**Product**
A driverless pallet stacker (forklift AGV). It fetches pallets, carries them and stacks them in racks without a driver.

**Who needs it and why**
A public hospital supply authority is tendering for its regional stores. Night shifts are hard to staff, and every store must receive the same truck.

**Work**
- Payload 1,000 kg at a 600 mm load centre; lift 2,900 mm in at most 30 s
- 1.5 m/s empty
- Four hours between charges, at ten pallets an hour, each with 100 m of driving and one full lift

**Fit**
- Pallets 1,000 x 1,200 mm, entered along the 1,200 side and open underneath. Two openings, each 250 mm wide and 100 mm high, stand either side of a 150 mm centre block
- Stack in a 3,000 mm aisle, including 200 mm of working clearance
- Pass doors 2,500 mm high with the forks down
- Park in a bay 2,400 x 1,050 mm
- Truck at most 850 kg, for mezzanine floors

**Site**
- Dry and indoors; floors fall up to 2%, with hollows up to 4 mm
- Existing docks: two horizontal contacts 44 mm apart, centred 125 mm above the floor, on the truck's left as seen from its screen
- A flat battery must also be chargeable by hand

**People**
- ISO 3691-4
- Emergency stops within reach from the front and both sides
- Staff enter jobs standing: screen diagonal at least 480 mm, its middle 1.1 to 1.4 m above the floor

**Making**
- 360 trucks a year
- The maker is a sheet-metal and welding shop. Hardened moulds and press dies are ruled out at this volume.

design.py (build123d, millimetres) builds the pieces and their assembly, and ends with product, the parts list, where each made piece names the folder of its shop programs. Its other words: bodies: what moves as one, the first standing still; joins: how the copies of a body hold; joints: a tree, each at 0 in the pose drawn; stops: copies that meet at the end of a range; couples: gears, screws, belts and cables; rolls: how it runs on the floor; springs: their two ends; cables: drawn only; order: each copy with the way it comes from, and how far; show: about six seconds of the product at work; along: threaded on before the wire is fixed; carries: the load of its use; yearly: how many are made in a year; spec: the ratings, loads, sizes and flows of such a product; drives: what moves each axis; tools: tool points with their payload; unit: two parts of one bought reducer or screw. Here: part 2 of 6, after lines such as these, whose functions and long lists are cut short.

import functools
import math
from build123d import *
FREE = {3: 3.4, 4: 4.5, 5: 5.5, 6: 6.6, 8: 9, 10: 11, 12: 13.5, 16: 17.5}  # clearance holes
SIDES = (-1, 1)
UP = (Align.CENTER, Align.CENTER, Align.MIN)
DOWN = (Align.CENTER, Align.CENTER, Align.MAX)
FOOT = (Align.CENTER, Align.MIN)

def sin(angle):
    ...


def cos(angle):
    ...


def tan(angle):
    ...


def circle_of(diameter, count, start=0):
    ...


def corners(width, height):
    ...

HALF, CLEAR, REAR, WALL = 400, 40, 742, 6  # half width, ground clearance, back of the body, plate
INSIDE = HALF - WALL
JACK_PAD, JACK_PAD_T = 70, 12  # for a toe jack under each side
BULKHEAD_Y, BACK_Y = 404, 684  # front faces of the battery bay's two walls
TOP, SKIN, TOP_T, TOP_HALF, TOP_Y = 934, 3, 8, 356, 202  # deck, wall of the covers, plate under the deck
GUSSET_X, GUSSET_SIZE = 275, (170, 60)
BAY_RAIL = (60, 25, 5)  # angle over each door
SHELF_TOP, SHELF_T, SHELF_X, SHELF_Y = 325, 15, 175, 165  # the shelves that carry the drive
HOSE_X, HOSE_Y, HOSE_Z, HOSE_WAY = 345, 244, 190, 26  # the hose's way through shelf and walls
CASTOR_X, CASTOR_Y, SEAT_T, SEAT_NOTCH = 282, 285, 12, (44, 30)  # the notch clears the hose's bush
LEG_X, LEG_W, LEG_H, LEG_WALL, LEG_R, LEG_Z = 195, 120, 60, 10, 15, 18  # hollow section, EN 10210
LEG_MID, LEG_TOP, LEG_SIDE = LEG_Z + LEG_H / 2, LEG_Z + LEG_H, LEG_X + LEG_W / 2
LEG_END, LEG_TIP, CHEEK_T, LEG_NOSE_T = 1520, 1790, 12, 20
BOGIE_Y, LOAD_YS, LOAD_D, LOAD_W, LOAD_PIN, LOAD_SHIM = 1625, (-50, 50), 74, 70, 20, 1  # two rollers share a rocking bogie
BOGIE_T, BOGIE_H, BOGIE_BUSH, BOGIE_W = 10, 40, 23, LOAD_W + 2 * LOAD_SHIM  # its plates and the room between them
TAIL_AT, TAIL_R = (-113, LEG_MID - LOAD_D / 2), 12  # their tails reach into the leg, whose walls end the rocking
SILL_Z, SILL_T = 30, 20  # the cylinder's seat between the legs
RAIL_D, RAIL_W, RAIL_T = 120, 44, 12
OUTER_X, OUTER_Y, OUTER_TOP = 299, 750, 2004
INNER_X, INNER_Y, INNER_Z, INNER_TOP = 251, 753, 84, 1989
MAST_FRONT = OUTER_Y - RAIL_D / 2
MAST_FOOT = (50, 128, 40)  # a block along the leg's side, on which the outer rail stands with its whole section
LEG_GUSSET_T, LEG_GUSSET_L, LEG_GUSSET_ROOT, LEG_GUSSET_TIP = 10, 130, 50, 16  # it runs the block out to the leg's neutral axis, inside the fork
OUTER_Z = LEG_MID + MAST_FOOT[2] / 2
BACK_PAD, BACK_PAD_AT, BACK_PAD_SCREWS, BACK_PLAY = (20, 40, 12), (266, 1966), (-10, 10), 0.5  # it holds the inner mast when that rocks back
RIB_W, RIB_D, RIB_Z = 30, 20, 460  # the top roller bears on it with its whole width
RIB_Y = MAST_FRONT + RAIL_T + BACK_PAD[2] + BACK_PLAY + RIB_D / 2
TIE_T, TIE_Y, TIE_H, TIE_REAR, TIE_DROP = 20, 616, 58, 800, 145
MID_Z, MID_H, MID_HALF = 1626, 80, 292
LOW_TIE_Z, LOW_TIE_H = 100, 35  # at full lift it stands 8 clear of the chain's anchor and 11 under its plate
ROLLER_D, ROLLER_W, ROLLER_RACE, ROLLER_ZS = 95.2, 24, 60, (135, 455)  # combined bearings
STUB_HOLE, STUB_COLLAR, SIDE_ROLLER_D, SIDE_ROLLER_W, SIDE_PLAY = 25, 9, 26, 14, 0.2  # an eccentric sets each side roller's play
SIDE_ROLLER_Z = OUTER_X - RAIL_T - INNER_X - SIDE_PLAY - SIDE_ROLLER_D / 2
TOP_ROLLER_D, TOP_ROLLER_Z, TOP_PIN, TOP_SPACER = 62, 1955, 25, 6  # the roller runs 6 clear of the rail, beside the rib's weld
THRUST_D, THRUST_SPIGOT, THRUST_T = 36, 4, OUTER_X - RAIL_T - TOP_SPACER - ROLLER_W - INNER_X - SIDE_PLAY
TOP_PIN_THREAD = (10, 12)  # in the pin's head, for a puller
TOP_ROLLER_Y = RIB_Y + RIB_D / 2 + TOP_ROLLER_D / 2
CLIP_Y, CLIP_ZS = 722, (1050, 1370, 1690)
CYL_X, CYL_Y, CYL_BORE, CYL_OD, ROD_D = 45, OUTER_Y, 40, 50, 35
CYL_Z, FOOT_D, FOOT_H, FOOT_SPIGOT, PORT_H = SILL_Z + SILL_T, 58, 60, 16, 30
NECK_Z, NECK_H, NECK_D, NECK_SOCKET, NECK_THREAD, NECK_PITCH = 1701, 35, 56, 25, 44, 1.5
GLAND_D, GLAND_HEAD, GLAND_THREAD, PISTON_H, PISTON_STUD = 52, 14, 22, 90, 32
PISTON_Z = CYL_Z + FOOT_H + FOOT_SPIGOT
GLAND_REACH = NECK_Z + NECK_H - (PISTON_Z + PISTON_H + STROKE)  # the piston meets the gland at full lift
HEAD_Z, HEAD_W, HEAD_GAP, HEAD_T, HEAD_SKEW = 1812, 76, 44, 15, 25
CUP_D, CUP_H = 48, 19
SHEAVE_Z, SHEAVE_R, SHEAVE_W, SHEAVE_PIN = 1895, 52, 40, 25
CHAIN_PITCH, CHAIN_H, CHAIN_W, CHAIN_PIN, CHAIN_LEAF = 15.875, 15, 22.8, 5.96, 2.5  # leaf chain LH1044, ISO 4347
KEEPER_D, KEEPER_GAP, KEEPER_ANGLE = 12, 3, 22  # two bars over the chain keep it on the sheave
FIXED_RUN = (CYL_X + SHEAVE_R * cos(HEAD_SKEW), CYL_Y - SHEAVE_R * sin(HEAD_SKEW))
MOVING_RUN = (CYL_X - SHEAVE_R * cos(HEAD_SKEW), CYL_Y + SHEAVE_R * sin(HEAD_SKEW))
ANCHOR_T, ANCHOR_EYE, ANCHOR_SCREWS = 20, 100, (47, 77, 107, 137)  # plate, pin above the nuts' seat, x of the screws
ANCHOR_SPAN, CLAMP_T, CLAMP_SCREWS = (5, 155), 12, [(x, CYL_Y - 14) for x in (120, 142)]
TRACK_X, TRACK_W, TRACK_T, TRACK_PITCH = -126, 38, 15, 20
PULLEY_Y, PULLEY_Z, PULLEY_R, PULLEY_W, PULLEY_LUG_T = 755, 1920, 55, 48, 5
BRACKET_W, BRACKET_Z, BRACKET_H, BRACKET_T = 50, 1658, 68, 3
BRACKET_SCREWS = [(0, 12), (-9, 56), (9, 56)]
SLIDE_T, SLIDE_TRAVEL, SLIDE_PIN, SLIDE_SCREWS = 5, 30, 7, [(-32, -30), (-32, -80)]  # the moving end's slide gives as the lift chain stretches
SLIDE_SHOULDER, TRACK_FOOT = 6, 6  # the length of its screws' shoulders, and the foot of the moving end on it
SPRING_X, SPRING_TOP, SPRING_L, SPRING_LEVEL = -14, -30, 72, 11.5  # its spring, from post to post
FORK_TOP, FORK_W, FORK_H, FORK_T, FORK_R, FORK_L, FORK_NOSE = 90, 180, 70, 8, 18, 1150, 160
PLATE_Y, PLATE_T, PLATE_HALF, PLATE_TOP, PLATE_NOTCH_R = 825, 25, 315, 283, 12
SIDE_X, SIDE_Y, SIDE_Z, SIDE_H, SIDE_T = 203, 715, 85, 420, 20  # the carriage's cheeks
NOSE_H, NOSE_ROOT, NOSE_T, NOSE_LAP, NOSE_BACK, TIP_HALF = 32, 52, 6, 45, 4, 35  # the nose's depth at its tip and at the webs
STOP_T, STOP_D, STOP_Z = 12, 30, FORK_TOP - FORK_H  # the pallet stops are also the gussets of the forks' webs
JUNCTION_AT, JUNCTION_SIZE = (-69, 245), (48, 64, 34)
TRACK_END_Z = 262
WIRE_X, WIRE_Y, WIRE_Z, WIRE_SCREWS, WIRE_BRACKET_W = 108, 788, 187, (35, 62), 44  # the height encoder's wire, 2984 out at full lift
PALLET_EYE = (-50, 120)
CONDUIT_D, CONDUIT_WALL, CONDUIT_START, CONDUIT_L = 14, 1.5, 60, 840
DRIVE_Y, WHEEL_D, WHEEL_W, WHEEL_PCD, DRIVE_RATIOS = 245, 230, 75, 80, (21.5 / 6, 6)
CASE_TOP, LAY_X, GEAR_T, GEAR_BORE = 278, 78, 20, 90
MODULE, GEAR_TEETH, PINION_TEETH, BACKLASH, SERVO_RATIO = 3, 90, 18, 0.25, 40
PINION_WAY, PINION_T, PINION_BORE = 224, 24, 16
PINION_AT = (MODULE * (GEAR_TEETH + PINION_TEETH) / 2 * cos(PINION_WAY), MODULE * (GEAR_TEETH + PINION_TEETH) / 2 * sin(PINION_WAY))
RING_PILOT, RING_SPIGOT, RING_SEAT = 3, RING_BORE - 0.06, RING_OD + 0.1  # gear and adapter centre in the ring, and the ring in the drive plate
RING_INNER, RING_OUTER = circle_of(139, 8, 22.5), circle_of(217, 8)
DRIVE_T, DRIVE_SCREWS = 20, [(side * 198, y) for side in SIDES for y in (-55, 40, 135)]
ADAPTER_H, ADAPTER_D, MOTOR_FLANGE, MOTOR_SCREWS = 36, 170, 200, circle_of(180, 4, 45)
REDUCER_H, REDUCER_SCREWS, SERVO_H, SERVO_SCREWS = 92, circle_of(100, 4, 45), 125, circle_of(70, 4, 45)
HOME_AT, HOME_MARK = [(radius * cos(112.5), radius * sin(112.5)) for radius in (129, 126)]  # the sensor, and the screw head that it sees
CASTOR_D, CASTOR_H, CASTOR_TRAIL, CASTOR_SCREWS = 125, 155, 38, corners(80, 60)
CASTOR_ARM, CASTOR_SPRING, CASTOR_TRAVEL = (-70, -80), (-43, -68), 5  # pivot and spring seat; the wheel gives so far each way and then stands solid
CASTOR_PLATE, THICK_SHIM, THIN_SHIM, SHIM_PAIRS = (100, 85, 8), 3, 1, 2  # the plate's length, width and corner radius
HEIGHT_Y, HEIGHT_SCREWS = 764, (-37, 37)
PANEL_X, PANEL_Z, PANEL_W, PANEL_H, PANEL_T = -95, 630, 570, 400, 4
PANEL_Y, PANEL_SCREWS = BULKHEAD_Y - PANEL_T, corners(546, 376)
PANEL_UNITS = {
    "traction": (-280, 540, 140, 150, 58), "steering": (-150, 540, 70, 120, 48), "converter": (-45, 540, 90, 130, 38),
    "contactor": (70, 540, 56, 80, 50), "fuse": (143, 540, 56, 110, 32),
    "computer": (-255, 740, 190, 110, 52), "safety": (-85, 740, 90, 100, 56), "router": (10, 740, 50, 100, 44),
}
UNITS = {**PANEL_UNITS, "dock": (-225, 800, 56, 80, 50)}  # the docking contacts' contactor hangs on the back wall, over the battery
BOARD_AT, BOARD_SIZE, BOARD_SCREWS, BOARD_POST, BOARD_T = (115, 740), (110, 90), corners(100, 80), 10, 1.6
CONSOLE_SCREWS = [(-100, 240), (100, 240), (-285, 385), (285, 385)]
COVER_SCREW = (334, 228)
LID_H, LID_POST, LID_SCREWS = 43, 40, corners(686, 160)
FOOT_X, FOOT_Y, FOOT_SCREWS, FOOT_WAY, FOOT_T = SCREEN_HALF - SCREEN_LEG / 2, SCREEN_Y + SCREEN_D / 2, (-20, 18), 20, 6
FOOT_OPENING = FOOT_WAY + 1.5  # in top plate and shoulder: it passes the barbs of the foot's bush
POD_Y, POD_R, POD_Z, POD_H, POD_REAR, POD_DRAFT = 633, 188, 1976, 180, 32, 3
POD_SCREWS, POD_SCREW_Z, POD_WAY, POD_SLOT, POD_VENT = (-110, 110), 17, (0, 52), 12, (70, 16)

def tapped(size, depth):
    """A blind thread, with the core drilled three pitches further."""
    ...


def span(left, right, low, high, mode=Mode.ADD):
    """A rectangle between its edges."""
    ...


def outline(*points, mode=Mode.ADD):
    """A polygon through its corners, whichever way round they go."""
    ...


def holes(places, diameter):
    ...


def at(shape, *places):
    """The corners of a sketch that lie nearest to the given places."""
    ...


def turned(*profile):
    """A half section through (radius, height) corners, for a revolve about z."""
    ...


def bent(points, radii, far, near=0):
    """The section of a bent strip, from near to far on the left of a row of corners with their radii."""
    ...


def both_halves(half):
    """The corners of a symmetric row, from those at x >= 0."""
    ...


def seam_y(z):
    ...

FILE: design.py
def make_jack_pad():
    with BuildPart() as pad:
        with BuildSketch() as plan:
            Rectangle(JACK_PAD, JACK_PAD)
            chamfer(plan.vertices(), 8)
        extrude(amount=JACK_PAD_T)
    return pad.part


def make_bay_rail():
    """Angle steel along z, its corner on the axis."""
    wide, deep, wall = BAY_RAIL
    length = BACK_Y - BULKHEAD_Y - WALL
    with BuildPart() as rail:
        with BuildSketch():
            outline((0, 0), (wide, 0), (wide, wall), (wall, wall), (wall, deep), (0, deep))
        extrude(amount=length / 2, both=True)
        with Locations(*[Plane((INSIDE - x, 0, y), z_dir=(0, -1, 0)) for x, y in LID_SCREWS if x > 0]):
            Hole(5 / 2, 10)
    return rail.part


def make_drive_shelf():
    with BuildPart() as shelf:
        with BuildSketch() as plan:
            span(SHELF_X, INSIDE, SHELF_Y, BULKHEAD_Y)
            fillet(at(plan, (SHELF_X, SHELF_Y)), 10)
            holes([(x, DRIVE_Y + y) for x, y in DRIVE_SCREWS if x > 0], 12)
            holes([(HOSE_X, HOSE_Y)], HOSE_WAY)
        extrude(amount=SHELF_T / 2, both=True)
    return shelf.part


def make_castor_seat():
    with BuildPart() as seat:
        with BuildSketch() as plan:
            span(CASTOR_X - 58, INSIDE, CASTOR_Y - 50, BULKHEAD_Y)
            fillet(plan.vertices().group_by(Axis.X)[0].sort_by(Axis.Y)[0], 10)
            holes([(CASTOR_X + x, CASTOR_Y + y) for x, y in CASTOR_SCREWS], 8)
            with Locations((HOSE_X, BULKHEAD_Y)):
                RectangleRounded(SEAT_NOTCH[0], 2 * SEAT_NOTCH[1], 15, mode=Mode.SUBTRACT)
        extrude(amount=SEAT_T / 2, both=True)
    return seat.part


@functools.cache
def make_castor_shim(thickness):
    with BuildPart() as shim:
        with BuildSketch():
            RectangleRounded(*CASTOR_PLATE)
            holes(CASTOR_SCREWS, FREE[8])
        extrude(amount=thickness)
    return shim.part


def make_top_plate():
    with BuildPart() as plate:
        with BuildSketch():
            step = seam_y(TOP) + 4
            outline(*both_halves([(TOP_HALF - 25, TOP_Y), (TOP_HALF - 10, TOP_Y + 12), (TOP_HALF - 10, step), (TOP_HALF, step), (TOP_HALF, BULKHEAD_Y + WALL)]))
            holes(CONSOLE_SCREWS, 4)
            for side in SIDES:
                holes([(side * COVER_SCREW[0], COVER_SCREW[1])], 5)
                holes([(side * FOOT_X, FOOT_Y)], FOOT_OPENING)
                holes([(side * FOOT_X, FOOT_Y + y) for y in FOOT_SCREWS], FREE[6])
            with Locations((0, FOOT_Y - 48)):
                RectangleRounded(440, 100, 20, mode=Mode.SUBTRACT)
        extrude(amount=-TOP_T)
    return plate.part


def make_gusset():
    with BuildPart() as gusset:
        with BuildSketch(Plane.YZ):
            outline((0, 0), (-GUSSET_SIZE[0], 0), (-GUSSET_SIZE[0], -10), (0, -GUSSET_SIZE[1]))
        extrude(amount=WALL / 2, both=True)
    return gusset.part


def make_leg():
    with BuildPart() as leg:
        with BuildSketch():
            RectangleRounded(LEG_W, LEG_H, LEG_R)
            RectangleRounded(LEG_W - 2 * LEG_WALL, LEG_H - 2 * LEG_WALL, LEG_R - LEG_WALL, mode=Mode.SUBTRACT)
        extrude(amount=LEG_END - BULKHEAD_Y - WALL)
    return leg.part


def make_leg_cheek():
    with BuildPart() as cheek:
        with BuildSketch(Plane.YZ) as side:
            outline((LEG_END, LEG_Z), (LEG_END + 25, 16), (LEG_TIP - 80, 16), (LEG_TIP, LEG_TOP - 32), (LEG_TIP, LEG_TOP), (LEG_END, LEG_TOP))
            fillet(side.vertices().group_by(Axis.X)[-1], 8)
            holes([(BOGIE_Y, LOAD_D / 2)], LOAD_PIN)
        extrude(amount=CHEEK_T / 2, both=True)
        with Locations((0, BOGIE_Y, LEG_TOP)):
            Cylinder(6 / 2, LEG_TOP - LOAD_D / 2, align=DOWN, mode=Mode.SUBTRACT)  # set screw
    return cheek.part


def make_leg_nose():
    with BuildPart() as nose:
        with BuildSketch():
            span(CHEEK_T - LEG_W / 2, LEG_W / 2 - CHEEK_T, -60, -8)
        extrude(amount=-LEG_NOSE_T)
    return nose.part


def pin_section(diameter, length):
    """A plain pin with a lead-in at each end."""
    r = diameter / 2
    return turned((0, 0), (r - 1, 0), (r, 1), (r, length - 1), (r - 1, length), (0, length))


LOAD_PIN_L = BOGIE_W + 2 * BOGIE_T
TAIL_PLAY = LEG_H / 2 - LEG_R + math.sqrt((LEG_R - LEG_WALL)**2 - (LEG_R - (LEG_W - LOAD_PIN_L) / 2)**2) - TAIL_R  # the tails land where the leg's corners begin
BOGIE_ROCK = [math.degrees(math.atan2(TAIL_AT[1], -TAIL_AT[0]) - math.asin((TAIL_AT[1] - side * TAIL_PLAY) / math.hypot(*TAIL_AT))) for side in SIDES]


def make_load_pin():
    with BuildPart() as pin:  # g6 in the bearings
        revolve(pin_section(LOAD_PIN - 0.02, LOAD_PIN_L), Axis.Z)
    return pin.part


def make_bogie_pin():
    with BuildPart() as pin:
        revolve(pin_section(LOAD_PIN - 0.02, LEG_W), Axis.Z)
    return pin.part


def make_bogie_plate():
    """Its origin is the bogie's pivot."""
    (tail, level), knee = TAIL_AT, TAIL_AT[0] + 20
    with BuildPart() as plate:
        with BuildSketch(Plane.YZ):
            SlotCenterToCenter(LOAD_YS[1] - LOAD_YS[0], BOGIE_H)
            outline((LOAD_YS[0] - 8, 14), (knee, level + TAIL_R), (tail, level + TAIL_R), (tail, level - TAIL_R), (knee, level - TAIL_R), (LOAD_YS[0] - 8, -12))
            with Locations(TAIL_AT):
                Circle(TAIL_R)
            holes([(y, 0) for y in LOAD_YS], LOAD_PIN)
            holes([(0, 0)], BOGIE_BUSH)
        extrude(amount=BOGIE_T / 2, both=True)
        with Locations(*[(0, y, 0) for y in LOAD_YS]):
            Cylinder(6 / 2, BOGIE_H, align=UP, mode=Mode.SUBTRACT)  # set screws
    return plate.part


def make_bogie_bush():
    """Its flange stands on z = 0."""
    with BuildPart() as bush:
        revolve(stepped(-BOGIE_T, (BOGIE_BUSH + 0.04, 0), (30, 1.5)), Axis.Z)
        Hole(LOAD_PIN / 2 + 0.02)
    return bush.part


def make_sill():
    with BuildPart() as sill:
        with BuildSketch():
            span(LEG_W / 2 - LEG_X, LEG_X - LEG_W / 2, MAST_FRONT, MAST_FRONT + RAIL_D)
            holes([(CYL_X, CYL_Y)], FREE[10])
        extrude(amount=-SILL_T)
        with Locations(*[(WIRE_X, HEIGHT_Y + y) for y in HEIGHT_SCREWS]):
            tapped(5, 10)
    return sill.part


# ---------------------------------------------------------------- mast
def channel(width, depth, wall):
    with BuildSketch() as section:
        Rectangle(width, depth, align=FOOT)
        span(wall - width / 2, width / 2 - wall, wall, depth, Mode.SUBTRACT)
    return section.sketch


def make_mast_foot():
    """Its welds fill the grooves along both corners of the leg; their toes are ground at the rail's rear flange."""
    width, length, height = MAST_FOOT
    with BuildPart() as foot:
        with BuildSketch():
            Rectangle(width, height)
        extrude(amount=length)
    return foot.part


def make_leg_gusset():
    upper = [(0, MAST_FOOT[2] / 2), (LEG_GUSSET_ROOT, MAST_FOOT[2] / 2), (LEG_GUSSET_L, LEG_GUSSET_TIP / 2)]
    with BuildPart() as gusset:
        with BuildSketch(Plane.YZ) as side:
            outline(*upper, *[(y, -z) for y, z in upper[::-1]])
            fillet(side.vertices().group_by(Axis.X)[-1], 6)
        extrude(amount=LEG_GUSSET_T / 2, both=True)
    return gusset.part


def outer_rail(side):
    with BuildPart() as rail:
        extrude(channel(RAIL_D, RAIL_W, RAIL_T), amount=OUTER_TOP - OUTER_Z)
        with Locations(Plane((side * (TOP_ROLLER_Y - OUTER_Y), 0, TOP_ROLLER_Z - OUTER_Z), z_dir=(0, -1, 0))):
            Hole(TOP_PIN / 2, RAIL_T + 1)
        with Locations(*[Plane((-side * RAIL_D / 2, OUTER_X - BACK_PAD_AT[0], BACK_PAD_AT[1] + z - OUTER_Z), z_dir=(-side, 0, 0)) for z in BACK_PAD_SCREWS]):
            Hole(FREE[5] / 2, RAIL_T + 1)
        if side < 0:
            with Locations(*[Plane((OUTER_Y - CLIP_Y, 0, z - OUTER_Z), z_dir=(0, -1, 0)) for z in CLIP_ZS]):
                Hole(5 / 2, RAIL_T + 1)
    return rail.part


def make_right_outer_rail():
    return outer_rail(1)


def make_left_outer_rail():
    return outer_rail(-1)


def make_top_tie():
    with BuildPart() as tie:
        with BuildSketch(Plane.XZ):
            span(-OUTER_X, OUTER_X, -TIE_H, 0)
        extrude(amount=TIE_T, dir=(0, 1, 0))
        with Locations(*[Plane((x, 0, POD_Z + POD_SCREW_Z + 1 - OUTER_TOP), z_dir=(0, -1, 0)) for x in POD_SCREWS]):
            tapped(6, 12)
    return tie.part


def make_tie_cheek():
    with BuildPart() as cheek:
        with BuildSketch(Plane.YZ) as side:
            low = [(TIE_Y + 34, -TIE_H), (TIE_REAR - 60, -TIE_DROP), (TIE_REAR, -TIE_DROP)]
            outline((TIE_Y, 0), (TIE_Y, -TIE_H), *low, (TIE_REAR, 0))
            fillet(at(side, *low), 14)
            holes([(TOP_ROLLER_Y, TOP_ROLLER_Z - OUTER_TOP)], TOP_PIN)
        extrude(amount=TIE_T / 2, both=True)
        with Locations(Plane((0, TIE_REAR, TOP_ROLLER_Z - OUTER_TOP), z_dir=(0, 1, 0))):
            Cylinder(6 / 2, TIE_REAR - TOP_ROLLER_Y, align=DOWN, mode=Mode.SUBTRACT)  # set screw
    return cheek.part


def make_middle_tie():
    with BuildPart() as tie:
        with BuildSketch(Plane.XZ):
            span(-MID_HALF, MID_HALF, 0, MID_H)
        extrude(amount=TIE_T)
        with Locations(*[Plane((x, -TIE_T / 2, 0), z_dir=(0, 0, -1)) for x in ANCHOR_SCREWS]):
            tapped(10, 24)
        with Locations(Plane((TRACK_X, -TIE_T, BRACKET_Z + BRACKET_SCREWS[0][1] - MID_Z), z_dir=(0, -1, 0))):
            tapped(4, 10)
    return tie.part


def make_anchor_plate():
    """Under the middle tie: it takes the chain's pull and steadies the cylinder."""
    with BuildPart() as plate:
        with BuildSketch():
            span(*ANCHOR_SPAN, MAST_FRONT - TIE_T - 5, CYL_Y)
            holes([(CYL_X, CYL_Y)], CYL_OD + 1)
            span(-10, CYL_X, CYL_Y - 12, CYL_Y, Mode.SUBTRACT)
            holes([FIXED_RUN], FREE[16])
            holes([(x, MAST_FRONT - TIE_T / 2) for x in ANCHOR_SCREWS], FREE[10])
            holes(CLAMP_SCREWS, FREE[8])
        extrude(amount=-ANCHOR_T)
    return plate.part


def make_cylinder_clamp():
    """It closes the anchor plate's seat behind the tube, so that the rod buckles only at three times the relief load."""
    with BuildPart() as clamp:
        with BuildSketch() as plan:
            with Locations((CYL_X, CYL_Y)):
                Circle(CYL_OD / 2 + CLAMP_T)
            span(CYL_X - 19, ANCHOR_SPAN[1], CYL_Y, CYL_Y + CYL_OD, Mode.INTERSECT)
            tab, rear = CLAMP_SCREWS[0][0] - 10, CYL_Y + 18
            outline((CYL_X, CYL_Y), (tab, CYL_Y), (tab, CYL_Y - 26), (ANCHOR_SPAN[1], CYL_Y - 26), (ANCHOR_SPAN[1], rear), (CYL_X, rear))
            fillet(at(plan, (tab, CYL_Y), (tab, CYL_Y - 26), (ANCHOR_SPAN[1], rear)), 5)
            holes([(CYL_X, CYL_Y)], CYL_OD + 1)
            holes(CLAMP_SCREWS, 8)
        extrude(amount=CLAMP_T)
    return clamp.part


def make_top_roller_pin():
    r, length = TOP_PIN / 2 - 0.01, TIE_T + RAIL_T + TOP_SPACER + ROLLER_W - THRUST_SPIGOT - 1
    with BuildPart() as pin:
        revolve(turned((0, -4), (14, -4), (15, -3), (15, 0), (r, 0), (r, length - 1), (r - 1, length), (0, length)), Axis.Z)
        with Locations(Plane((0, 0, -4), z_dir=(0, 0, -1))):
            tapped(*TOP_PIN_THREAD)
    return pin.part


def make_thrust_pad():
    """It sits in the top roller's bore, keeps that on its pin, and guides the inner rail's greased back."""
    r, spigot = THRUST_D / 2, TOP_PIN / 2 - 0.05
    with BuildPart() as pad:
        revolve(turned((0, -THRUST_SPIGOT), (spigot - 0.5, -THRUST_SPIGOT), (spigot, 0.5 - THRUST_SPIGOT), (spigot, 0), (r, 0), (r, THRUST_T - 1), (r - 1, THRUST_T), (0, THRUST_T)), Axis.Z)
    return pad.part


def make_back_pad():
    with BuildPart() as pad:
        with BuildSketch():
            RectangleRounded(*BACK_PAD[:2], 3)
            holes([(0, z) for z in BACK_PAD_SCREWS], 5)
        extrude(amount=BACK_PAD[2])
    return pad.part


def inner_rail(side):
    with BuildPart() as rail:
        extrude(channel(RAIL_D, RAIL_W, RAIL_T), amount=INNER_TOP - INNER_Z)
        with Locations(Plane((side * (OUTER_Y - INNER_Y), 0, ROLLER_ZS[0] - INNER_Z), z_dir=(0, -1, 0))):
            Hole(STUB_HOLE / 2, RAIL_T + 1)
    return rail.part


def make_right_inner_rail():
    return inner_rail(1)


def make_left_inner_rail():
    return inner_rail(-1)


def make_rail_rib():
    """The hard track for the top roller, welded along the inner rail's back."""
    with BuildPart() as rib:
        Box(RIB_W, RIB_D, INNER_TOP - RIB_Z, align=UP)
    return rib.part


SIDE_AXLE = Plane((0, 0, SIDE_ROLLER_Z), x_dir=(1, 0, 0), z_dir=(0, 1, 0))
STUB_SEAT, STUB_END, SIDE_HOLDER, HUB_SCREWS = 46, STUB_COLLAR + 18, (30, 22), circle_of(34, 2, 90)


def make_stub_axle():
    """The stud of a combined bearing, which is welded in bare."""
    with BuildPart() as stub:
        revolve(stepped(-RAIL_T, (STUB_HOLE - 0.2, 0), (54, STUB_COLLAR), (STUB_SEAT, STUB_END)), Axis.Z)
        with Locations((0, 0, STUB_END)):
            Box(SIDE_HOLDER[0] + 0.2, SIDE_HOLDER[1] + 0.2, STUB_END - STUB_COLLAR, align=DOWN, mode=Mode.SUBTRACT)
            with Locations(*HUB_SCREWS):
                Hole(6 / 2, 12)
    return stub.part


def make_roller_hub():
    """That bearing's inner race, with its cover and the holder and pin of its side roller."""
    with BuildPart() as hub:
        with Locations((0, 0, STUB_COLLAR)):
            add(make_race(0, ROLLER_RACE, ROLLER_D, ROLLER_W, False))
        with Locations((0, 0, STUB_END)):
            Cylinder(STUB_SEAT / 2, STUB_END, align=DOWN, mode=Mode.SUBTRACT)
            Box(*SIDE_HOLDER, 14, align=DOWN)
        with Locations(SIDE_AXLE):
            Box(SIDE_ROLLER_D + 2, SIDE_ROLLER_D + 2, SIDE_ROLLER_W + 0.2, mode=Mode.SUBTRACT)
            Cylinder(6, SIDE_ROLLER_W + 2)
        with Locations(*[(x, y, STUB_COLLAR + ROLLER_W) for x, y in HUB_SCREWS]):
            CounterSinkHole(FREE[6] / 2, 13.5 / 2, counter_sink_angle=90)
    return hub.part


def make_mast_roller():
    with BuildPart() as roller:
        add(make_race(0, ROLLER_RACE, ROLLER_D, ROLLER_W, True))
        fillet(roller.edges().filter_by(GeomType.CIRCLE).group_by(SortBy.RADIUS)[-1], 4)
    return roller.part


def make_crown():
    """The inner mast's top tie."""
    with BuildPart() as crown:
        with BuildSketch():
            span(-INNER_X, INNER_X, INNER_Y - RAIL_D / 2, INNER_Y + RAIL_D / 2)
            span(-INNER_X - RIB_W, INNER_X + RIB_W, RIB_Y - RIB_D / 2, RIB_Y + RIB_D / 2)
            holes([(CYL_X, CYL_Y)], 26)  # for the key of the rod's screw
        extrude(amount=TIE_T)
    return crown.part


def make_low_tie():
    with BuildPart() as tie:
        Box(2 * (INNER_X - RAIL_W), RAIL_T, LOW_TIE_H, align=UP)
    return tie.part


def make_head_cheek():
    with BuildPart() as cheek:
        with BuildSketch(Plane.XZ):
            span(-HEAD_W / 2, HEAD_W / 2, 0, INNER_TOP - HEAD_Z)
            holes([(0, SHEAVE_Z - HEAD_Z)], SHEAVE_PIN)
        extrude(amount=HEAD_T / 2, both=True)
    return cheek.part


def make_head_base():
    with BuildPart() as base:
        with BuildSketch():
            Rectangle(HEAD_W, HEAD_GAP)
            holes([(0, 0)], FREE[10])
        extrude(amount=TIE_T)
    return base.part


def make_chain_keeper():
    with BuildPart() as keeper:
        Cylinder(KEEPER_D / 2, HEAD_GAP)
    return keeper.part


def make_rod_cup():
    bore, r = ROD_D / 2 + 0.1, CUP_D / 2
    with BuildPart() as cup:
        revolve(turned((bore, 0), (bore, 1 - CUP_H), (bore + 1, -CUP_H), (r - 2, -CUP_H), (r, 2 - CUP_H), (r, 0)), Axis.Z)
    return cup.part


SHEAVE_BORE, SHEAVE_BEARING = 47, 30  # roller bearing SL04 5005
SHEAVE_SEAT = SHEAVE_BORE - 0.02  # ground, N6


def make_sheave():
    tread, flange, half, groove, bore = SHEAVE_R - CHAIN_H / 2, SHEAVE_R + 2, SHEAVE_W / 2, CHAIN_W / 2 + 1, SHEAVE_SEAT / 2
    with BuildPart() as sheave:
        revolve(turned((bore - 3, -half), (flange - 1, -half), (flange, 1 - half), (flange, -groove), (tread, -groove), (tread, groove), (flange, groove), (flange, half - 1),
                       (flange - 1, half), (bore + 1, half), (bore, half - 1), (bore, -SHEAVE_BEARING / 2), (bore - 3, -SHEAVE_BEARING / 2)), Axis.Z)
    return sheave.part


HEAD_OVER = HEAD_GAP + 2 * HEAD_T

SHEAVE_GRIP, CIRCLIP_GROOVE = HEAD_OVER + 0.8, (23.9, 1.3)  # with room for the weldment and its paint; DIN 471


def make_sheave_pin():
    r, groove, end = SHEAVE_PIN / 2 - 0.01, CIRCLIP_GROOVE[0] / 2, SHEAVE_GRIP + 5
    with BuildPart() as pin:
        revolve(turned((0, -4), (15, -4), (16, -3), (16, 0), (r, 0), (r, SHEAVE_GRIP), (groove, SHEAVE_GRIP), (groove, SHEAVE_GRIP + CIRCLIP_GROOVE[1]), (r, SHEAVE_GRIP + CIRCLIP_GROOVE[1]),
                       (r, end - 1), (r - 1, end), (0, end)), Axis.Z)
    return pin.part


def make_pulley_lug():
    with BuildPart() as lug:
        with BuildSketch(Plane.YZ):
            Circle(15)
            span(-15, 15, 0, INNER_TOP - PULLEY_Z)
            holes([(0, 0)], FREE[10])
        extrude(amount=PULLEY_LUG_T / 2, both=True)
    return lug.part


def make_pulley():
    tread, flange, half, groove, bore = PULLEY_R - TRACK_T / 2, PULLEY_R - 2, PULLEY_W / 2, TRACK_W / 2 + 1, 16.3 / 2
    with BuildPart() as pulley:
        revolve(turned((bore, -half), (flange, -half), (flange, -groove), (tread, -groove), (tread, groove), (flange, groove), (flange, half - 1), (flange - 1, half),
                       (bore + 1, half), (bore, half - 1)), Axis.Z)
    return pulley.part


def make_track_bracket():
    with BuildPart() as bracket:
        with BuildSketch(Plane.XZ):
            RectangleRounded(BRACKET_W, BRACKET_H, 3, align=FOOT)
            holes(BRACKET_SCREWS, FREE[4])
        extrude(amount=BRACKET_T)
    return bracket.part


# ---------------------------------------------------------------- lift cylinder, single acting
OIL_WAY, OIL_WAY_Y, PORT_THREAD, FOOT_THREAD = 8, 14, 14, 12  # the oil comes in beside the piston's nose
PORT_FACE, PORT_FLAT = 26, 24  # the face that the stud's ring seals on: from the axis, and its height
SEAL_H, PISTON_SEAL_D, PISTON_SEAL_Z, SEAL_COLLAR = 8, 30, 16, 34  # half-open groove of the u-cup, which is stretched over the collar
GUIDE_H, GUIDE_T, PISTON_GUIDES, GLAND_GUIDE = 9.7, 1.5, (30, 74), -18  # grooves of the guide rings, ISO 10766
WIPER_D, WIPER_H, WIPER_Z, WIPER_MOUTH = 43, 5, 7, 40.5  # groove of the wiper, ISO 6195 A
PISTON_D, SPIGOT_D, PISTON_NOSE = CYL_BORE - 0.2, CYL_BORE - 0.5, 8  # the guide rings keep the gap behind the seal under 0.15
PILOT_D, PILOT_H, STUD_RELIEF = 20, 8, 4  # the piston's seat in the rod
GLAND_FLATS, GLAND_FLAT_H, GLAND_RELIEF = 50, 8, 5
NECK_ROOT, TUBE_LEAD = NECK_H - GLAND_THREAD - 2, 1
BREATHER = Plane((0, NECK_D / 2, NECK_ROOT - 2), z_dir=(0, 1, 0))  # in the thread's relief, which the seal passes untouched


def make_cylinder_foot():
    r, spigot, top = FOOT_D / 2, SPIGOT_D / 2, FOOT_H + FOOT_SPIGOT
    with BuildPart() as foot:
        revolve(turned((0, 0), (r - 1, 0), (r, 1), (r, FOOT_H - 1), (r - 1, FOOT_H), (spigot, FOOT_H), (spigot, top - 1), (spigot - 1, top), (0, top)), Axis.Z)
        with Locations((0, OIL_WAY_Y, top)):
            Cylinder(OIL_WAY / 2, top - PORT_H + OIL_WAY / 2, align=DOWN, mode=Mode.SUBTRACT)
        with Locations((0, -PORT_FACE, PORT_H)):
            Box(FOOT_D, r, PORT_FLAT, align=(Align.CENTER, Align.MAX, Align.CENTER), mode=Mode.SUBTRACT)
        with Locations(Plane((0, -PORT_FACE, PORT_H), z_dir=(0, -1, 0))):  # oil port M16 x 1.5, ISO 9974-1
            Cylinder(16 / 2, PORT_THREAD, align=DOWN, mode=Mode.SUBTRACT)
            Cylinder(14.5 / 2, PORT_THREAD + 4, align=DOWN, mode=Mode.SUBTRACT)
            Cylinder(OIL_WAY / 2, PORT_FACE + OIL_WAY_Y, align=DOWN, mode=Mode.SUBTRACT)
        with Locations(Plane((0, 0, 0), z_dir=(0, 0, -1))):
            tapped(10, FOOT_THREAD)
    return foot.part


TUBE_L = NECK_Z - CYL_Z - FOOT_H


def make_cylinder_tube():
    """Cylinder tube to EN 10305-1, which is sold honed to H8 and Ra 0.3, with a lead-in for the piston's seal."""
    r, bore = CYL_OD / 2, CYL_BORE / 2
    with BuildPart() as tube:
        revolve(turned((bore, 0), (r, 0), (r, TUBE_L), (bore + TUBE_LEAD, TUBE_L), (bore, TUBE_L - TUBE_LEAD)), Axis.Z)
    return tube.part


def make_cylinder_neck():
    """Its socket centres it on the tube, whose ground end squares it; the weld lies outside, away from the bore."""
    r, socket, bore, thread, root = NECK_D / 2, CYL_OD / 2 + 0.05, CYL_BORE / 2 + 0.4, NECK_THREAD / 2, NECK_ROOT
    with BuildPart() as neck:
        revolve(turned((bore, 0), (socket, 0), (socket, 0.5 - NECK_SOCKET), (socket + 0.5, -NECK_SOCKET), (r, -NECK_SOCKET), (r, NECK_H - 1), (r - 1, NECK_H), (thread, NECK_H), (thread, root),
                       (thread + 0.3, root), (thread + 0.3, root - 4), (thread - 0.8, root - 4), (bore, root - 7)), Axis.Z)  # the cone leads the piston's seal in
        with Locations(BREATHER):
            Hole(5 / 2, 9)
    return neck.part


def make_breather():
    with BuildPart() as breather:
        extrude(hexagon(8), amount=3)
        revolve(stepped(-4, (5, 0), (7, 6)), Axis.Z)
    return breather.part


@functools.cache
def make_guide_ring(bore, outside):
    """Cut from strip, and sprung into its groove."""
    with BuildPart() as ring:
        add(make_ring(bore, outside, GUIDE_H - 0.2))
        Box(outside, 2, GUIDE_H, align=(Align.MIN, Align.CENTER, Align.MIN), mode=Mode.SUBTRACT)
    return ring.part


def make_gland():
    """Its origin is the face that seats on the neck. Only its guide ring touches the rod; the long sleeve stops the piston."""
    r, sleeve, thread, bore, wide, groove = GLAND_D / 2, SPIGOT_D / 2, NECK_THREAD / 2, ROD_D / 2 + 0.25, ROD_D / 2 + 0.5, ROD_D / 2 + GUIDE_T
    with BuildPart() as gland:
        revolve(turned((wide, -GLAND_REACH), (sleeve - 0.3, -GLAND_REACH), (sleeve, 0.3 - GLAND_REACH), (sleeve, -GLAND_THREAD), (thread - 1, -GLAND_THREAD), (thread, 1 - GLAND_THREAD),
                       (thread, -GLAND_RELIEF), (thread - 1.2, -GLAND_RELIEF), (thread - 1.2, 0), (r, 0), (r, GLAND_HEAD - 1), (r - 1, GLAND_HEAD), (WIPER_MOUTH / 2, GLAND_HEAD),
                       (WIPER_MOUTH / 2, WIPER_Z + WIPER_H), (WIPER_D / 2, WIPER_Z + WIPER_H), (WIPER_D / 2, WIPER_Z), (bore, WIPER_Z), (bore, -GLAND_THREAD), (wide, -GLAND_THREAD - 1)), Axis.Z)
        with Locations((0, 0, GLAND_GUIDE)):
            Cylinder(groove, GUIDE_H, align=UP, mode=Mode.SUBTRACT)
        with BuildSketch(Plane.XY.offset(GLAND_HEAD)):
            for side in SIDES:
                span(side * GLAND_FLATS / 2, side * GLAND_D, -r, r)  # spanner flats
        extrude(amount=-GLAND_FLAT_H, mode=Mode.SUBTRACT)
    return gland.part


def make_piston():
    r, heel, pilot, relief, top = PISTON_D / 2, PISTON_SEAL_Z + SEAL_H, PILOT_D / 2 - 0.02, PISTON_H + PILOT_H, PISTON_H + PISTON_STUD
    with BuildPart() as piston:
        revolve(turned((0, 0), (9, 0), (10, 1), (10, PISTON_NOSE), (PISTON_SEAL_D / 2 - 1, PISTON_NOSE), (SEAL_COLLAR / 2, PISTON_SEAL_Z - 2), (SEAL_COLLAR / 2, heel), (r, heel), (r, PISTON_H),
                       (pilot, PISTON_H), (pilot, relief - 1), (pilot - 1, relief), (6.5, relief), (6.5, relief + STUD_RELIEF), (8, relief + STUD_RELIEF), (8, top - 1.5), (6.5, top), (0, top)), Axis.Z)
        with BuildSketch(Plane.XZ):
            span(PISTON_SEAL_D / 2, r, PISTON_SEAL_Z, PISTON_SEAL_Z + SEAL_H)
            for z in PISTON_GUIDES:
                span(CYL_BORE / 2 - GUIDE_T, r, z, z + GUIDE_H)
        revolve(axis=Axis.Z, mode=Mode.SUBTRACT)
    return piston.part


ROD_L, ROD_LEAD = HEAD_Z - PISTON_Z - PISTON_H, (0.5, 2)  # the taper leads the wiper on


def make_rod():
    r, (under, long) = ROD_D / 2, ROD_LEAD
    with BuildPart() as rod:
        revolve(turned((0, 0), (r - under, 0), (r, long), (r, ROD_L - long), (r - under, ROD_L), (0, ROD_L)), Axis.Z)
        with Locations((0, 0, ROD_L)):
            tapped(10, 24)
        with Locations(Plane((0, 0, 0), z_dir=(0, 0, -1))):
            tapped(16, PISTON_STUD + 4)
        revolve(turned((0, 0), (PILOT_D / 2, 0), (PILOT_D / 2, PILOT_H + 2), (0, PILOT_H + 2 + PILOT_D / 2 * tan(31))), Axis.Z, mode=Mode.SUBTRACT)
    return rod.part


# ---------------------------------------------------------------- carriage
JUNCTION_SCREWS, TRACK_SCREWS = (-26, 26), (-25, 25)


def make_fork_plate():
    """Its notches leave a land for the welds inside the forks' webs, and rest on the legs when the forks are down."""
    def back(places):
        return Locations(*[Plane((x, 0, z), z_dir=(0, -1, 0)) for x, z in places])

    with BuildPart() as plate:
        with BuildSketch(Plane.XZ) as face:
            span(-PLATE_HALF, PLATE_HALF, FORK_TOP - FORK_H, PLATE_TOP)
            chamfer(face.vertices().group_by(Axis.Y)[-1], 30)
            with Locations(*[(side * LEG_X, 0) for side in SIDES]):
                RectangleRounded(FORK_W - 4 * FORK_T, 2 * LEG_TOP, PLATE_NOTCH_R, mode=Mode.SUBTRACT)
            holes([PALLET_EYE], 20)
        extrude(amount=PLATE_T, dir=(0, 1, 0))
        with back([*[(JUNCTION_AT[0], JUNCTION_AT[1] + z) for z in JUNCTION_SCREWS], *[(WIRE_X, WIRE_Z + z) for z in WIRE_SCREWS], (TRACK_X + SPRING_X, TRACK_END_Z + SPRING_TOP - SPRING_L)]):
            tapped(4, 10)
        with back([(TRACK_X + x, TRACK_END_Z + z) for x, z in SLIDE_SCREWS]):
            tapped(5, 10)
    return plate.part


def make_track_slide():
    """Its origin is the middle of the cable chain's end."""
    (x, low), right, edge = SLIDE_SCREWS[-1], TRACK_SCREWS[1] + 7, 11
    foot, ear = low - SLIDE_TRAVEL - edge, SPRING_TOP - 8
    with BuildPart() as slide:
        with BuildSketch() as face:
            outline((right, 12), (x - edge, 12), (x - edge, foot), (x + edge, foot), (x + edge, ear), (SPRING_X + 8, ear), (right, -12))
            fillet(face.vertices(), 3)
            with Locations(*[(x, z - SLIDE_TRAVEL / 2) for x, z in SLIDE_SCREWS]):
                SlotOverall(SLIDE_TRAVEL + SLIDE_PIN, SLIDE_PIN + 0.3, rotation=90, mode=Mode.SUBTRACT)
            holes([*[(x, 0) for x in TRACK_SCREWS], (SPRING_X, SPRING_TOP)], 4)
        extrude(amount=SLIDE_T)
    return slide.part


def make_carriage_cheek():
    with BuildPart() as cheek:
        with BuildSketch(Plane.YZ) as side:
            top = SIDE_Z + SIDE_H
            outline((SIDE_Y, SIDE_Z), (PLATE_Y, SIDE_Z), (PLATE_Y, PLATE_TOP), (2 * INNER_Y - SIDE_Y, top), (SIDE_Y, top))
            fillet(side.vertices().group_by(Axis.Y)[-1], 25)
            holes([(INNER_Y, z) for z in ROLLER_ZS], STUB_HOLE)
        extrude(amount=SIDE_T / 2, both=True)
    return cheek.part


def make_chain_lug():
    """Its origin is on the chain's line."""
    reach = PLATE_Y - MOVING_RUN[1]
    with BuildPart() as lug:
        with BuildSketch() as plan:
            outline((-18, -21), (18, -21), (18, 14), (40, reach), (-40, reach), (-18, 14))
            fillet(plan.vertices().group_by(Axis.Y)[0], 17)
            holes([(0, 0)], FREE[16])
        extrude(amount=ANCHOR_T)
    return lug.part


NOSE_ROW = both_halves([(TIP_HALF - NOSE_BACK, FORK_NOSE - NOSE_BACK), (FORK_W / 2 - FORK_T, 4), (FORK_W / 2 - FORK_T, -NOSE_LAP)])


def make_fork():
    """Pressed from one blank, whose top runs on to the tip; its origin is on the top, where the webs end."""
    root, flat, ramp = FORK_NOSE - FORK_L, FORK_W / 2 - FORK_R - FORK_T, FORK_T + NOSE_ROOT
    with BuildPart() as fork:
        extrude(Plane.XZ * bent(both_halves([(FORK_W / 2, 0), (FORK_W / 2, -FORK_H)]), [FORK_R + FORK_T] * 2, -FORK_T), amount=root, dir=(0, 1, 0))
        with BuildSketch() as tip:
            outline(*both_halves([(TIP_HALF, FORK_NOSE), (flat - 2, 75), (flat, 0)]))
            fillet(tip.vertices().group_by(Axis.Y)[-1], 20)
        extrude(amount=-FORK_T)
        with BuildSketch(Plane.YZ):  # the webs rise to the nose
            outline((0, -ramp), (0, -FORK_H), (-FORK_H, -FORK_H))
        extrude(amount=FORK_W, both=True, mode=Mode.SUBTRACT)
    return fork.part


def make_fork_conduit():
    """Welded inside the fork's web: it carries the tip sensor's lead clear of the leg."""
    with BuildPart() as conduit:
        Cylinder(CONDUIT_D / 2, CONDUIT_L, align=UP)
        Hole(CONDUIT_D / 2 - CONDUIT_WALL)
    return conduit.part


NOSE_WAY = Vector(NOSE_ROW[-3]) - Vector(NOSE_ROW[-2])
NOSE_SEAM = Plane(NOSE_ROW[-3], z_dir=NOSE_WAY).offset(-50)  # a butt weld, since a brake can't close so deep a loop


def nose_half():
    """Welded under the fork's tip and inside its web; side and underside lead into the pallet."""
    length = NOSE_WAY.length
    with BuildPart() as half:
        extrude(bent([(0, FORK_NOSE - NOSE_BACK), *NOSE_ROW[-3:]], [16, 16], -NOSE_T), amount=NOSE_ROOT, dir=(0, 0, -1))
        with BuildSketch(Plane(NOSE_ROW[-2], x_dir=NOSE_WAY, z_dir=NOSE_WAY.cross(Vector(0, 0, 1)))):
            outline((-2 * NOSE_LAP, 0), (-2 * NOSE_LAP, -FORK_R), (12, -FORK_R), (50, 0))
            outline((12, -NOSE_ROOT), (length - 22, -NOSE_H), (2 * length, -NOSE_H), (2 * length, -NOSE_ROOT))
        extrude(amount=FORK_W, both=True, mode=Mode.SUBTRACT)
    return half.part


def make_fork_nose():
    half = nose_half()
    with BuildPart() as nose:
        split(half, bisect_by=NOSE_SEAM)
        mirror(half, about=Plane.YZ)
        with Locations(Plane((0, FORK_NOSE - NOSE_BACK, -NOSE_H / 2), z_dir=(0, 1, 0))):
            Hole(18 / 2, 10)  # M18 x 1: the tip sensor lies sunk in it
    return nose.part


def make_nose_cheek():
    half = nose_half()
    with BuildPart() as cheek:
        split(half, bisect_by=NOSE_SEAM, keep=Keep.BOTTOM)
    return cheek.part


def make_pallet_stop():
    with BuildPart() as stop:
        with BuildSketch(Plane.YZ):
            outline((0, STOP_Z), (STOP_D, STOP_Z), (STOP_D, PLATE_TOP - 85), (4, PLATE_TOP - 32), (0, PLATE_TOP - 32))
        extrude(amount=STOP_T / 2, both=True)
    return stop.part


def make_wire_bracket():
    reach = PLATE_Y - WIRE_Y
    with BuildPart() as bracket:
        extrude(Plane.YZ * bent([(-reach - 10, 0), (0, 0), (0, PLATE_TOP - WIRE_Z)], [4], 2), amount=WIRE_BRACKET_W / 2, both=True)
        with Locations((0, -reach, 0)):
            Hole(2, 5)
        with Locations(*[Plane((0, 0, z), z_dir=(0, 1, 0)) for z in WIRE_SCREWS]):
            Hole(FREE[4] / 2, 5)
    return bracket.part


REDUCER = Location((*PINION_AT, 0), (0, 0, PINION_WAY))
REDUCER_NOSE = 56
KEY_W, KEYWAY_DEPTH = 5, 2.3  # DIN 6885


def make_drive_plate():
    reach = abs(DRIVE_SCREWS[0][0]) + 22
    with BuildPart() as plate:
        with BuildSketch() as plan:
            rear, front = BULKHEAD_Y - DRIVE_Y - 2, PINION_AT[1] - 62
            outline((reach, rear), (150, rear), (110, 135), (-110, 135), (-150, rear), (-reach, rear), (-reach, SHELF_Y - DRIVE_Y), (PINION_AT[0] - 35, front),
                    (PINION_AT[0] + 35, front), (60, -135), (reach, SHELF_Y - DRIVE_Y))
            fillet(plan.vertices(), 15)
            holes([(0, 0)], ADAPTER_D + 8)
            holes(RING_OUTER, FREE[8])
            holes(DRIVE_SCREWS, FREE[12])
            holes([PINION_AT], REDUCER_NOSE)
            holes([(REDUCER * Pos(p)).position for p in REDUCER_SCREWS], 6)
            holes([HOME_AT], 12)
        extrude(amount=DRIVE_T)
        Cylinder(RING_SEAT / 2, RING_PILOT, align=UP, mode=Mode.SUBTRACT)
    return plate.part


def gear_section(teeth):
    """Involute teeth, 20 degrees, with one tooth on +x."""
    pitch, root, tip = MODULE * teeth / 2, MODULE * (teeth / 2 - 1.25), MODULE * (teeth / 2 + 1)
    base = pitch * cos(20)

    def flank(radius):
        roll = math.acos(min(base / radius, 1))
        return math.degrees((math.pi * MODULE / 2 - BACKLASH) / (2 * pitch) + tan(20) - math.radians(20) - math.tan(roll) + roll)

    def point(radius, side):
        return radius * cos(flank(radius)), side * radius * sin(flank(radius))

    low = max(base, root)
    with BuildSketch() as tooth:
        with BuildLine():
            for side in SIDES:
                ThreePointArc(point(low, side), point((low + tip) / 2 - 0.2 * MODULE, side), point(tip, side))
            Line(point(tip, -1), point(tip, 1))
            Polyline(point(low, -1), point(root - 1, -1), point(root - 1, 1), point(low, 1))
        make_face()
    shape = tooth.sketch
    with BuildSketch() as section:
        Circle(root)
        with PolarLocations(0, teeth):
            add(shape)
    return section.sketch


def make_ring_gear():
    with BuildPart() as gear:
        with BuildSketch():
            add(gear_section(GEAR_TEETH))
            holes([(0, 0)], GEAR_BORE)
            holes(RING_INNER, FREE[8])
        extrude(amount=GEAR_T)
        spigot, top = RING_SPIGOT / 2, GEAR_T + RING_PILOT
        revolve(turned((GEAR_BORE / 2, GEAR_T), (spigot, GEAR_T), (spigot, top - 0.5), (spigot - 0.5, top), (GEAR_BORE / 2, top)), Axis.Z)
        with Locations((*HOME_MARK, GEAR_T)):
            tapped(5, 12)
    return gear.part


def make_pinion():
    with BuildPart() as pinion:
        with BuildSketch():
            add(gear_section(PINION_TEETH))
            holes([(0, 0)], PINION_BORE)
            span(0, PINION_BORE / 2 + KEYWAY_DEPTH, -KEY_W / 2, KEY_W / 2, Mode.SUBTRACT)
        extrude(amount=PINION_T)
    return pinion.part


MOTOR_PILOT, ADAPTER_FLANGE, ADAPTER_SINK = 110, 12, (15, 10)


def make_motor_adapter():
    pilot, hub, flange, seat, ledge = RING_SPIGOT / 2, ADAPTER_D / 2, MOTOR_FLANGE / 2, MOTOR_PILOT / 2, ADAPTER_H - ADAPTER_FLANGE
    with BuildPart() as adapter:
        revolve(turned((45, -5), (pilot - 1, -5), (pilot, -4), (pilot, 0), (hub, 0), (hub, ledge), (flange, ledge), (flange, ADAPTER_H), (seat + 1, ADAPTER_H),
                       (seat, ADAPTER_H - 1), (seat, ADAPTER_H - 5), (45, ADAPTER_H - 5)), Axis.Z)
        with Locations(*[(x, y, ADAPTER_H) for x, y in RING_INNER]):
            CounterBoreHole(FREE[8] / 2, ADAPTER_SINK[0] / 2, ADAPTER_SINK[1])
        with Locations(*[(x, y, ADAPTER_H) for x, y in MOTOR_SCREWS]):
            Hole(8 / 2, ADAPTER_FLANGE + 1)
    return adapter.part


# ---------------------------------------------------------------- electrical plate and the lamp and valve board
def unit_screws(name):
    _, _, width, height, _ = UNITS[name]
    return corners(width - 16, height + 14) if width > 60 else [(0, side * (height + 14) / 2) for side in SIDES]


def make_electrical_plate():
    """It is also the drives' heat sink."""
    with BuildPart() as plate:
        with BuildSketch():
            RectangleRounded(PANEL_W, PANEL_H, 8)
            holes(PANEL_SCREWS, FREE[6])
            holes([(UNITS[name][0] + x - PANEL_X, UNITS[name][1] + z - PANEL_Z) for name in PANEL_UNITS for x, z in unit_screws(name)], 4)
            holes([(BOARD_AT[0] + x - PANEL_X, BOARD_AT[1] + z - PANEL_Z) for x, z in BOARD_SCREWS], 3)
        extrude(amount=PANEL_T)
    return plate.part


def make_board():
    with BuildPart() as board:
        with BuildSketch():
            Rectangle(*BOARD_SIZE)
            holes(BOARD_SCREWS, 3.2)
        extrude(amount=BOARD_T)
    return board.part


# ---------------------------------------------------------------- standard parts
CAP_HEAD = {3: 5.5, 4: 7, 5: 8.5, 6: 10, 8: 13, 10: 16, 12: 18}
BUTTON_HEAD = {3: (5.7, 1.65), 4: (7.6, 2.2), 5: (9.5, 2.75), 6: (10.5, 3.3), 8: (14, 4.4), 10: (17.5, 5.5)}
BOLT_HEAD = {8: (13, 5.3), 10: (16, 6.4), 12: (18, 7.5)}


def hexagon(across, z=0):
    with BuildSketch(Plane.XY.offset(z)) as section:
        RegularPolygon(across / 2, 6, major_radius=False)
    return section.sketch


def stepped(start, *steps):
    """The half section of a shaft or a bore: from start, each step is a diameter and the height where it ends."""
    profile = [(0, start)]
    for diameter, end in steps:
        profile += [(diameter / 2, profile[-1][1]), (diameter / 2, end)]
    return turned(*profile, (0, profile[-1][1]))


def shank(size, length):
    lead = min(0.6, 0.12 * size)
    return turned((0, 0), (size / 2, 0), (size / 2, lead - length), (size / 2 - lead, -length), (0, -length))


@functools.cache
def make_cap_screw(size, length):
    with BuildPart() as screw:
        Cylinder(CAP_HEAD[size] / 2, size, align=UP)
        chamfer(screw.edges().sort_by(Axis.Z)[-1], size / 10)
        revolve(shank(size, length), Axis.Z)
        extrude(hexagon(0.8 * size, size), amount=-0.55 * size, mode=Mode.SUBTRACT)
    return screw.part


@functools.cache
def make_button_screw(size, length):
    head, height = BUTTON_HEAD[size]
    with BuildPart() as screw:
        revolve(turned((0, 0), (head / 2, 0), (head / 2, 0.15 * height), (0.45 * head, 0.4 * height), (0.21 * head, height), (0, height)), Axis.Z)
        revolve(shank(size, length), Axis.Z)
        extrude(hexagon(0.6 * size, height), amount=-0.6 * height, mode=Mode.SUBTRACT)
    return screw.part


@functools.cache
def make_bolt(size, length):
    with BuildPart() as bolt:
        extrude(hexagon(BOLT_HEAD[size][0]), amount=BOLT_HEAD[size][1])
        revolve(shank(size, length), Axis.Z)
    return bolt.part


@functools.cache
def make_set_screw(size, length):
    with BuildPart() as screw:
        revolve(shank(size, length), Axis.Z)
        extrude(hexagon(size / 2), amount=-0.6 * size, mode=Mode.SUBTRACT)
    return screw.part


@functools.cache
def make_sunk_screw(size, length):
    """The top of its head is on z = 0."""
    with BuildPart() as screw:
        revolve(turned((0, 0), (size, 0), (0, -size)), Axis.Z)
        revolve(shank(size, length), Axis.Z)
        extrude(hexagon(0.6 * size), amount=-0.4 * size, mode=Mode.SUBTRACT)
    return screw.part


def make_slide_screw():
    """Its shoulder stands on z = 0, DIN 923."""
    with BuildPart() as screw:
        revolve(stepped(-7, (5, 0), (SLIDE_PIN, SLIDE_SHOULDER + 0.2), (11, SLIDE_SHOULDER + 2.9)), Axis.Z)
        with Locations((0, 0, SLIDE_SHOULDER + 2.9)):
            Box(12, 1.2, 2.6, mode=Mode.SUBTRACT)
    return screw.part


def make_spring_post():
    with BuildPart() as post:
        extrude(hexagon(7), amount=4)
        revolve(stepped(-4, (4, 13), (5.5, 14.5)), Axis.Z)
    return post.part


def make_track_spring():
    with BuildPart() as spring:
        with Locations((0, 0, 3.5)):
            add(make_ring(6, 8, SPRING_L - 7))
        with Locations(*[Plane((0, 0, z), z_dir=(0, 1, 0)) for z in (1, SPRING_L - 1)]):
            Torus(3.5, 0.5)
    return spring.part


SPLIT_D = 3.6  # diameter over both legs
SPLIT_L = 25  # length from the eye's foot to the end of the short leg
SPLIT_C = 7.1  # width of the eye
SPLIT_B = 8  # height of the eye
SPLIT_A = 4  # the long leg beyond the short one
SPLIT_PIN = 16  # diameter of the pin or bolt that it goes through
SPLIT_OPEN = 60  # angle by which each leg is bent


def make_split_pin():
    gap = 0.01 * SPLIT_D  # half the play between the legs
    r = (SPLIT_C - SPLIT_D) / 2 + gap  # inside of the eye
    h = SPLIT_B - SPLIT_C / 2  # its centre
    r_foot = (h * h + gap * gap - r * r) / (2 * (r - gap))
    x, z = (r_foot + gap) * r / (r_foot + r), r_foot * h / (r_foot + r)
    with BuildPart() as pin:
        for side, length in ((1, SPLIT_L + SPLIT_A), (-1, SPLIT_L)):
            with BuildSketch() as section:  # half-round wire, the flat inside
                Circle(SPLIT_D / 2)
                with Locations((side * (gap - SPLIT_D), 0)):
                    Rectangle(2 * SPLIT_D, 2 * SPLIT_D, mode=Mode.SUBTRACT)
            bend, turn = SPLIT_D, math.radians(SPLIT_OPEN)
            x_bent, z_bent = side * (gap + bend - bend * math.cos(turn)), -SPLIT_PIN - bend * math.sin(turn)
            tail = length - SPLIT_PIN - bend * turn
            with BuildLine(Plane.XZ) as leg:
                Line((side * gap, 0), (side * gap, -SPLIT_PIN))
                TangentArc((side * gap, -SPLIT_PIN), (x_bent, z_bent), tangent=(0, -1))
                Line((x_bent, z_bent), (x_bent + side * tail * math.sin(turn), z_bent - tail * math.cos(turn)))
            sweep(section.sketch, path=leg.line)
        with BuildLine(Plane.XZ) as eye_line:
            foot = TangentArc((-gap, 0), (-x, z), tangent=(0, 1))
            eye = TangentArc((-x, z), (x, z), tangent=foot % 1)
            TangentArc((x, z), (gap, 0), tangent=eye % 1)
        sweep(section.sketch, path=eye_line.line)
    return pin.part


def make_eye_bolt():
    with BuildPart() as bolt:  # DIN 580
        revolve(shank(10, 17), Axis.Z)
        revolve(turned((0, 0), (12.5, 0), (12.5, 3.5), (3, 8), (0, 8)), Axis.Z)
        with Locations(Plane((0, 0, 23), z_dir=(0, 1, 0))):
            Torus(17.5, 5)
    return bolt.part


@functools.cache
def make_nut(size, across, height, collar=0, flange=0):
    with BuildPart() as nut:
        extrude(hexagon(across), amount=height)
        if collar:
            Cylinder(0.45 * across, height + collar, align=UP)
        if flange:
            Cylinder(flange / 2, 2, align=UP)
        Hole(size / 2)
    return nut.part


@functools.cache
def make_ring(bore, outside, width):
    """A washer, a sleeve or one ring of a bearing."""
    with BuildPart() as ring:
        Cylinder(outside / 2, width, align=UP)
        Hole(bore / 2)
    return ring.part


@functools.cache
def make_race(bore, track, outside, width, outer):
    r, rib, middle = track / 2 + (0.05 if outer else 0), min(2, width / 8), width / 2
    with BuildPart() as race:
        edge = (outside if outer else bore) / 2
        revolve(turned((edge, 0), (r, 0), (r, middle - rib), (r + rib, middle), (r, middle + rib), (r, width), (edge, width)), Axis.Z)
    return race.part


@functools.cache
def make_standoff(size, across, length, stud):
    with BuildPart() as post:
        extrude(hexagon(across), amount=length)
        revolve(shank(size, stud), Axis.Z)
        with Locations((0, 0, length)):
            Hole(size / 2, 2.2 * size)
    return post.part


def make_lip_seal(bore, outside, height=SEAL_H - 0.1):
    """Its heel is on z = 0 and its lips point to +z; they are drawn free, wider than the groove."""
    r, w, lip = bore / 2, (outside - bore) / 2, 0.35
    with BuildPart() as seal:
        revolve(turned((r + w / 2, 0.55 * height), (r + 0.3 * w, height), (r, height), (r - lip, 0.8 * height), (r, 0.4 * height), (r, 0),
                       (r + w, 0), (r + w, 0.4 * height), (r + w + lip, 0.8 * height), (r + w, height), (r + 0.7 * w, height)), Axis.Z)
    return seal.part


def make_wiper():
    """Its lip points to +z; lip and back are drawn free, wider than the rod and the groove allow."""
    r, back, mouth, top = ROD_D / 2, WIPER_D / 2, WIPER_MOUTH / 2, WIPER_H - 0.1
    with BuildPart() as wiper:
        revolve(turned((r, 0), (back, 0), (back + 0.2, top / 2), (back, top), (mouth - 0.1, top), (r + 0.6, 8), (r - 0.35, 8), (r, top)), Axis.Z)
    return wiper.part


def make_circlip():
    with BuildPart() as clip:  # DIN 471, 25 x 1.2
        with BuildSketch():
            with Locations((0, 0.6)):
                Circle(14.35)
            span(-6.1, 6.1, -16.1, -8)
            holes([(0, 0)], CIRCLIP_GROOVE[0])
            span(-2.1, 2.1, -17, 0, Mode.SUBTRACT)
            holes([(side * 4.1, -13.8) for side in SIDES], 2)
        extrude(amount=1.2)
    return clip.part


def key_section(length):
    with BuildSketch(Plane.YZ.offset(PINION_BORE / 2 - 3)) as section:
        SlotOverall(length, 5, rotation=90)
    return section.sketch


def make_key():
    with BuildPart() as key:
        extrude(key_section(20), amount=5)
    return key.part


def make_load_roller():
    half = LOAD_W / 2
    with BuildPart() as roller:
        Cylinder(LOAD_D / 2, LOAD_W)
        fillet(roller.edges().filter_by(GeomType.CIRCLE), 4)
        revolve(stepped(-half, (46.98, 14 - half), (41, half - 14), (46.98, half)), Axis.Z, mode=Mode.SUBTRACT)  # seats for two 6204
    return roller.part


CASTOR_AXLE, CASTOR_PIVOT = [Plane((0, *point), x_dir=(0, 1, 0), z_dir=(1, 0, 0)) for point in ((CASTOR_TRAIL, CASTOR_D / 2 - CASTOR_H), CASTOR_ARM)]
CASTOR_SWING = math.degrees(CASTOR_TRAVEL / (CASTOR_AXLE.origin - CASTOR_PIVOT.origin).length)
CASTOR_ROOF = -17


def make_castor_plate():
    with BuildPart() as plate:
        with BuildSketch():
            RectangleRounded(*CASTOR_PLATE)
            holes(CASTOR_SCREWS, FREE[8])
        extrude(amount=-3)
        revolve(stepped(-3, (54, -8.4), (12, -17.1), (18, -20)), Axis.Z)  # ball race and king pin
    return plate.part


def make_castor_fork():
    with BuildPart() as fork:
        with BuildSketch(Plane.YZ) as side:
            front, foot = CASTOR_ARM[0] - 13, CASTOR_AXLE.origin.Z - 19
            low = [(CASTOR_TRAIL + 20, foot), (CASTOR_TRAIL - 16, foot), (front, CASTOR_ARM[1] - 12)]
            outline((front, -14), (30, -14), (30, -45), (low[0][0], foot + 28), *low)
            fillet(at(side, *low), 10)
        extrude(amount=28.2, both=True)
        with Locations((0, 0, CASTOR_ROOF)):
            Box(50.4, 2 * CASTOR_D, CASTOR_H, align=DOWN, mode=Mode.SUBTRACT)
            with Locations((0, CASTOR_SPRING[0])):
                Cylinder(6, 8, align=DOWN)
        revolve(stepped(-8.5, (60, -14)), Axis.Z)
        Hole(12.1 / 2, 20)
        with Locations(CASTOR_AXLE):
            Cylinder(5 + CASTOR_TRAVEL, 60, mode=Mode.SUBTRACT)  # the axle's ends stop in these holes
        with Locations(CASTOR_PIVOT):
            Cylinder(5, 60)
    return fork.part


def make_castor_arm():
    with BuildPart() as arm:
        with BuildSketch(Plane.YZ):
            SlotCenterPoint(tuple((CASTOR_AXLE.origin + CASTOR_PIVOT.origin) / 2)[1:], CASTOR_ARM, 24)
            span(CASTOR_SPRING[0] - 14, CASTOR_SPRING[0] + 14, CASTOR_ARM[1], CASTOR_SPRING[1])
        extrude(amount=25, both=True)
        Box(44, 2 * CASTOR_D, CASTOR_H, align=DOWN, mode=Mode.SUBTRACT)
        with Locations((0, *CASTOR_SPRING)):
            Box(44, 28, 8, align=DOWN)
            Cylinder(6, 8, align=UP)
        with Locations(CASTOR_AXLE):
            Cylinder(5, 60)
        with Locations(CASTOR_PIVOT):
            Cylinder(10.1 / 2, 60, mode=Mode.SUBTRACT)
    return arm.part


def make_castor_wheel():
    with BuildPart() as wheel:
        Cylinder(CASTOR_D / 2, 37)
        fillet(wheel.edges().filter_by(GeomType.CIRCLE), 6)
        for side in SIDES:
            revolve(stepped(side * 8, (84, side * 20)), Axis.Z, mode=Mode.SUBTRACT)
        Cylinder(11, 43.6)
        Hole(10.1 / 2)
    return wheel.part


# The drive's pieces have their origin on the floor under the steering axis, or, if they turn with the wheel, in its middle
AXLE = Plane((0, 0, WHEEL_D / 2), x_dir=(0, 1, 0), z_dir=(1, 0, 0))
AXLE_LINE = Axis(AXLE.origin, AXLE.z_dir)
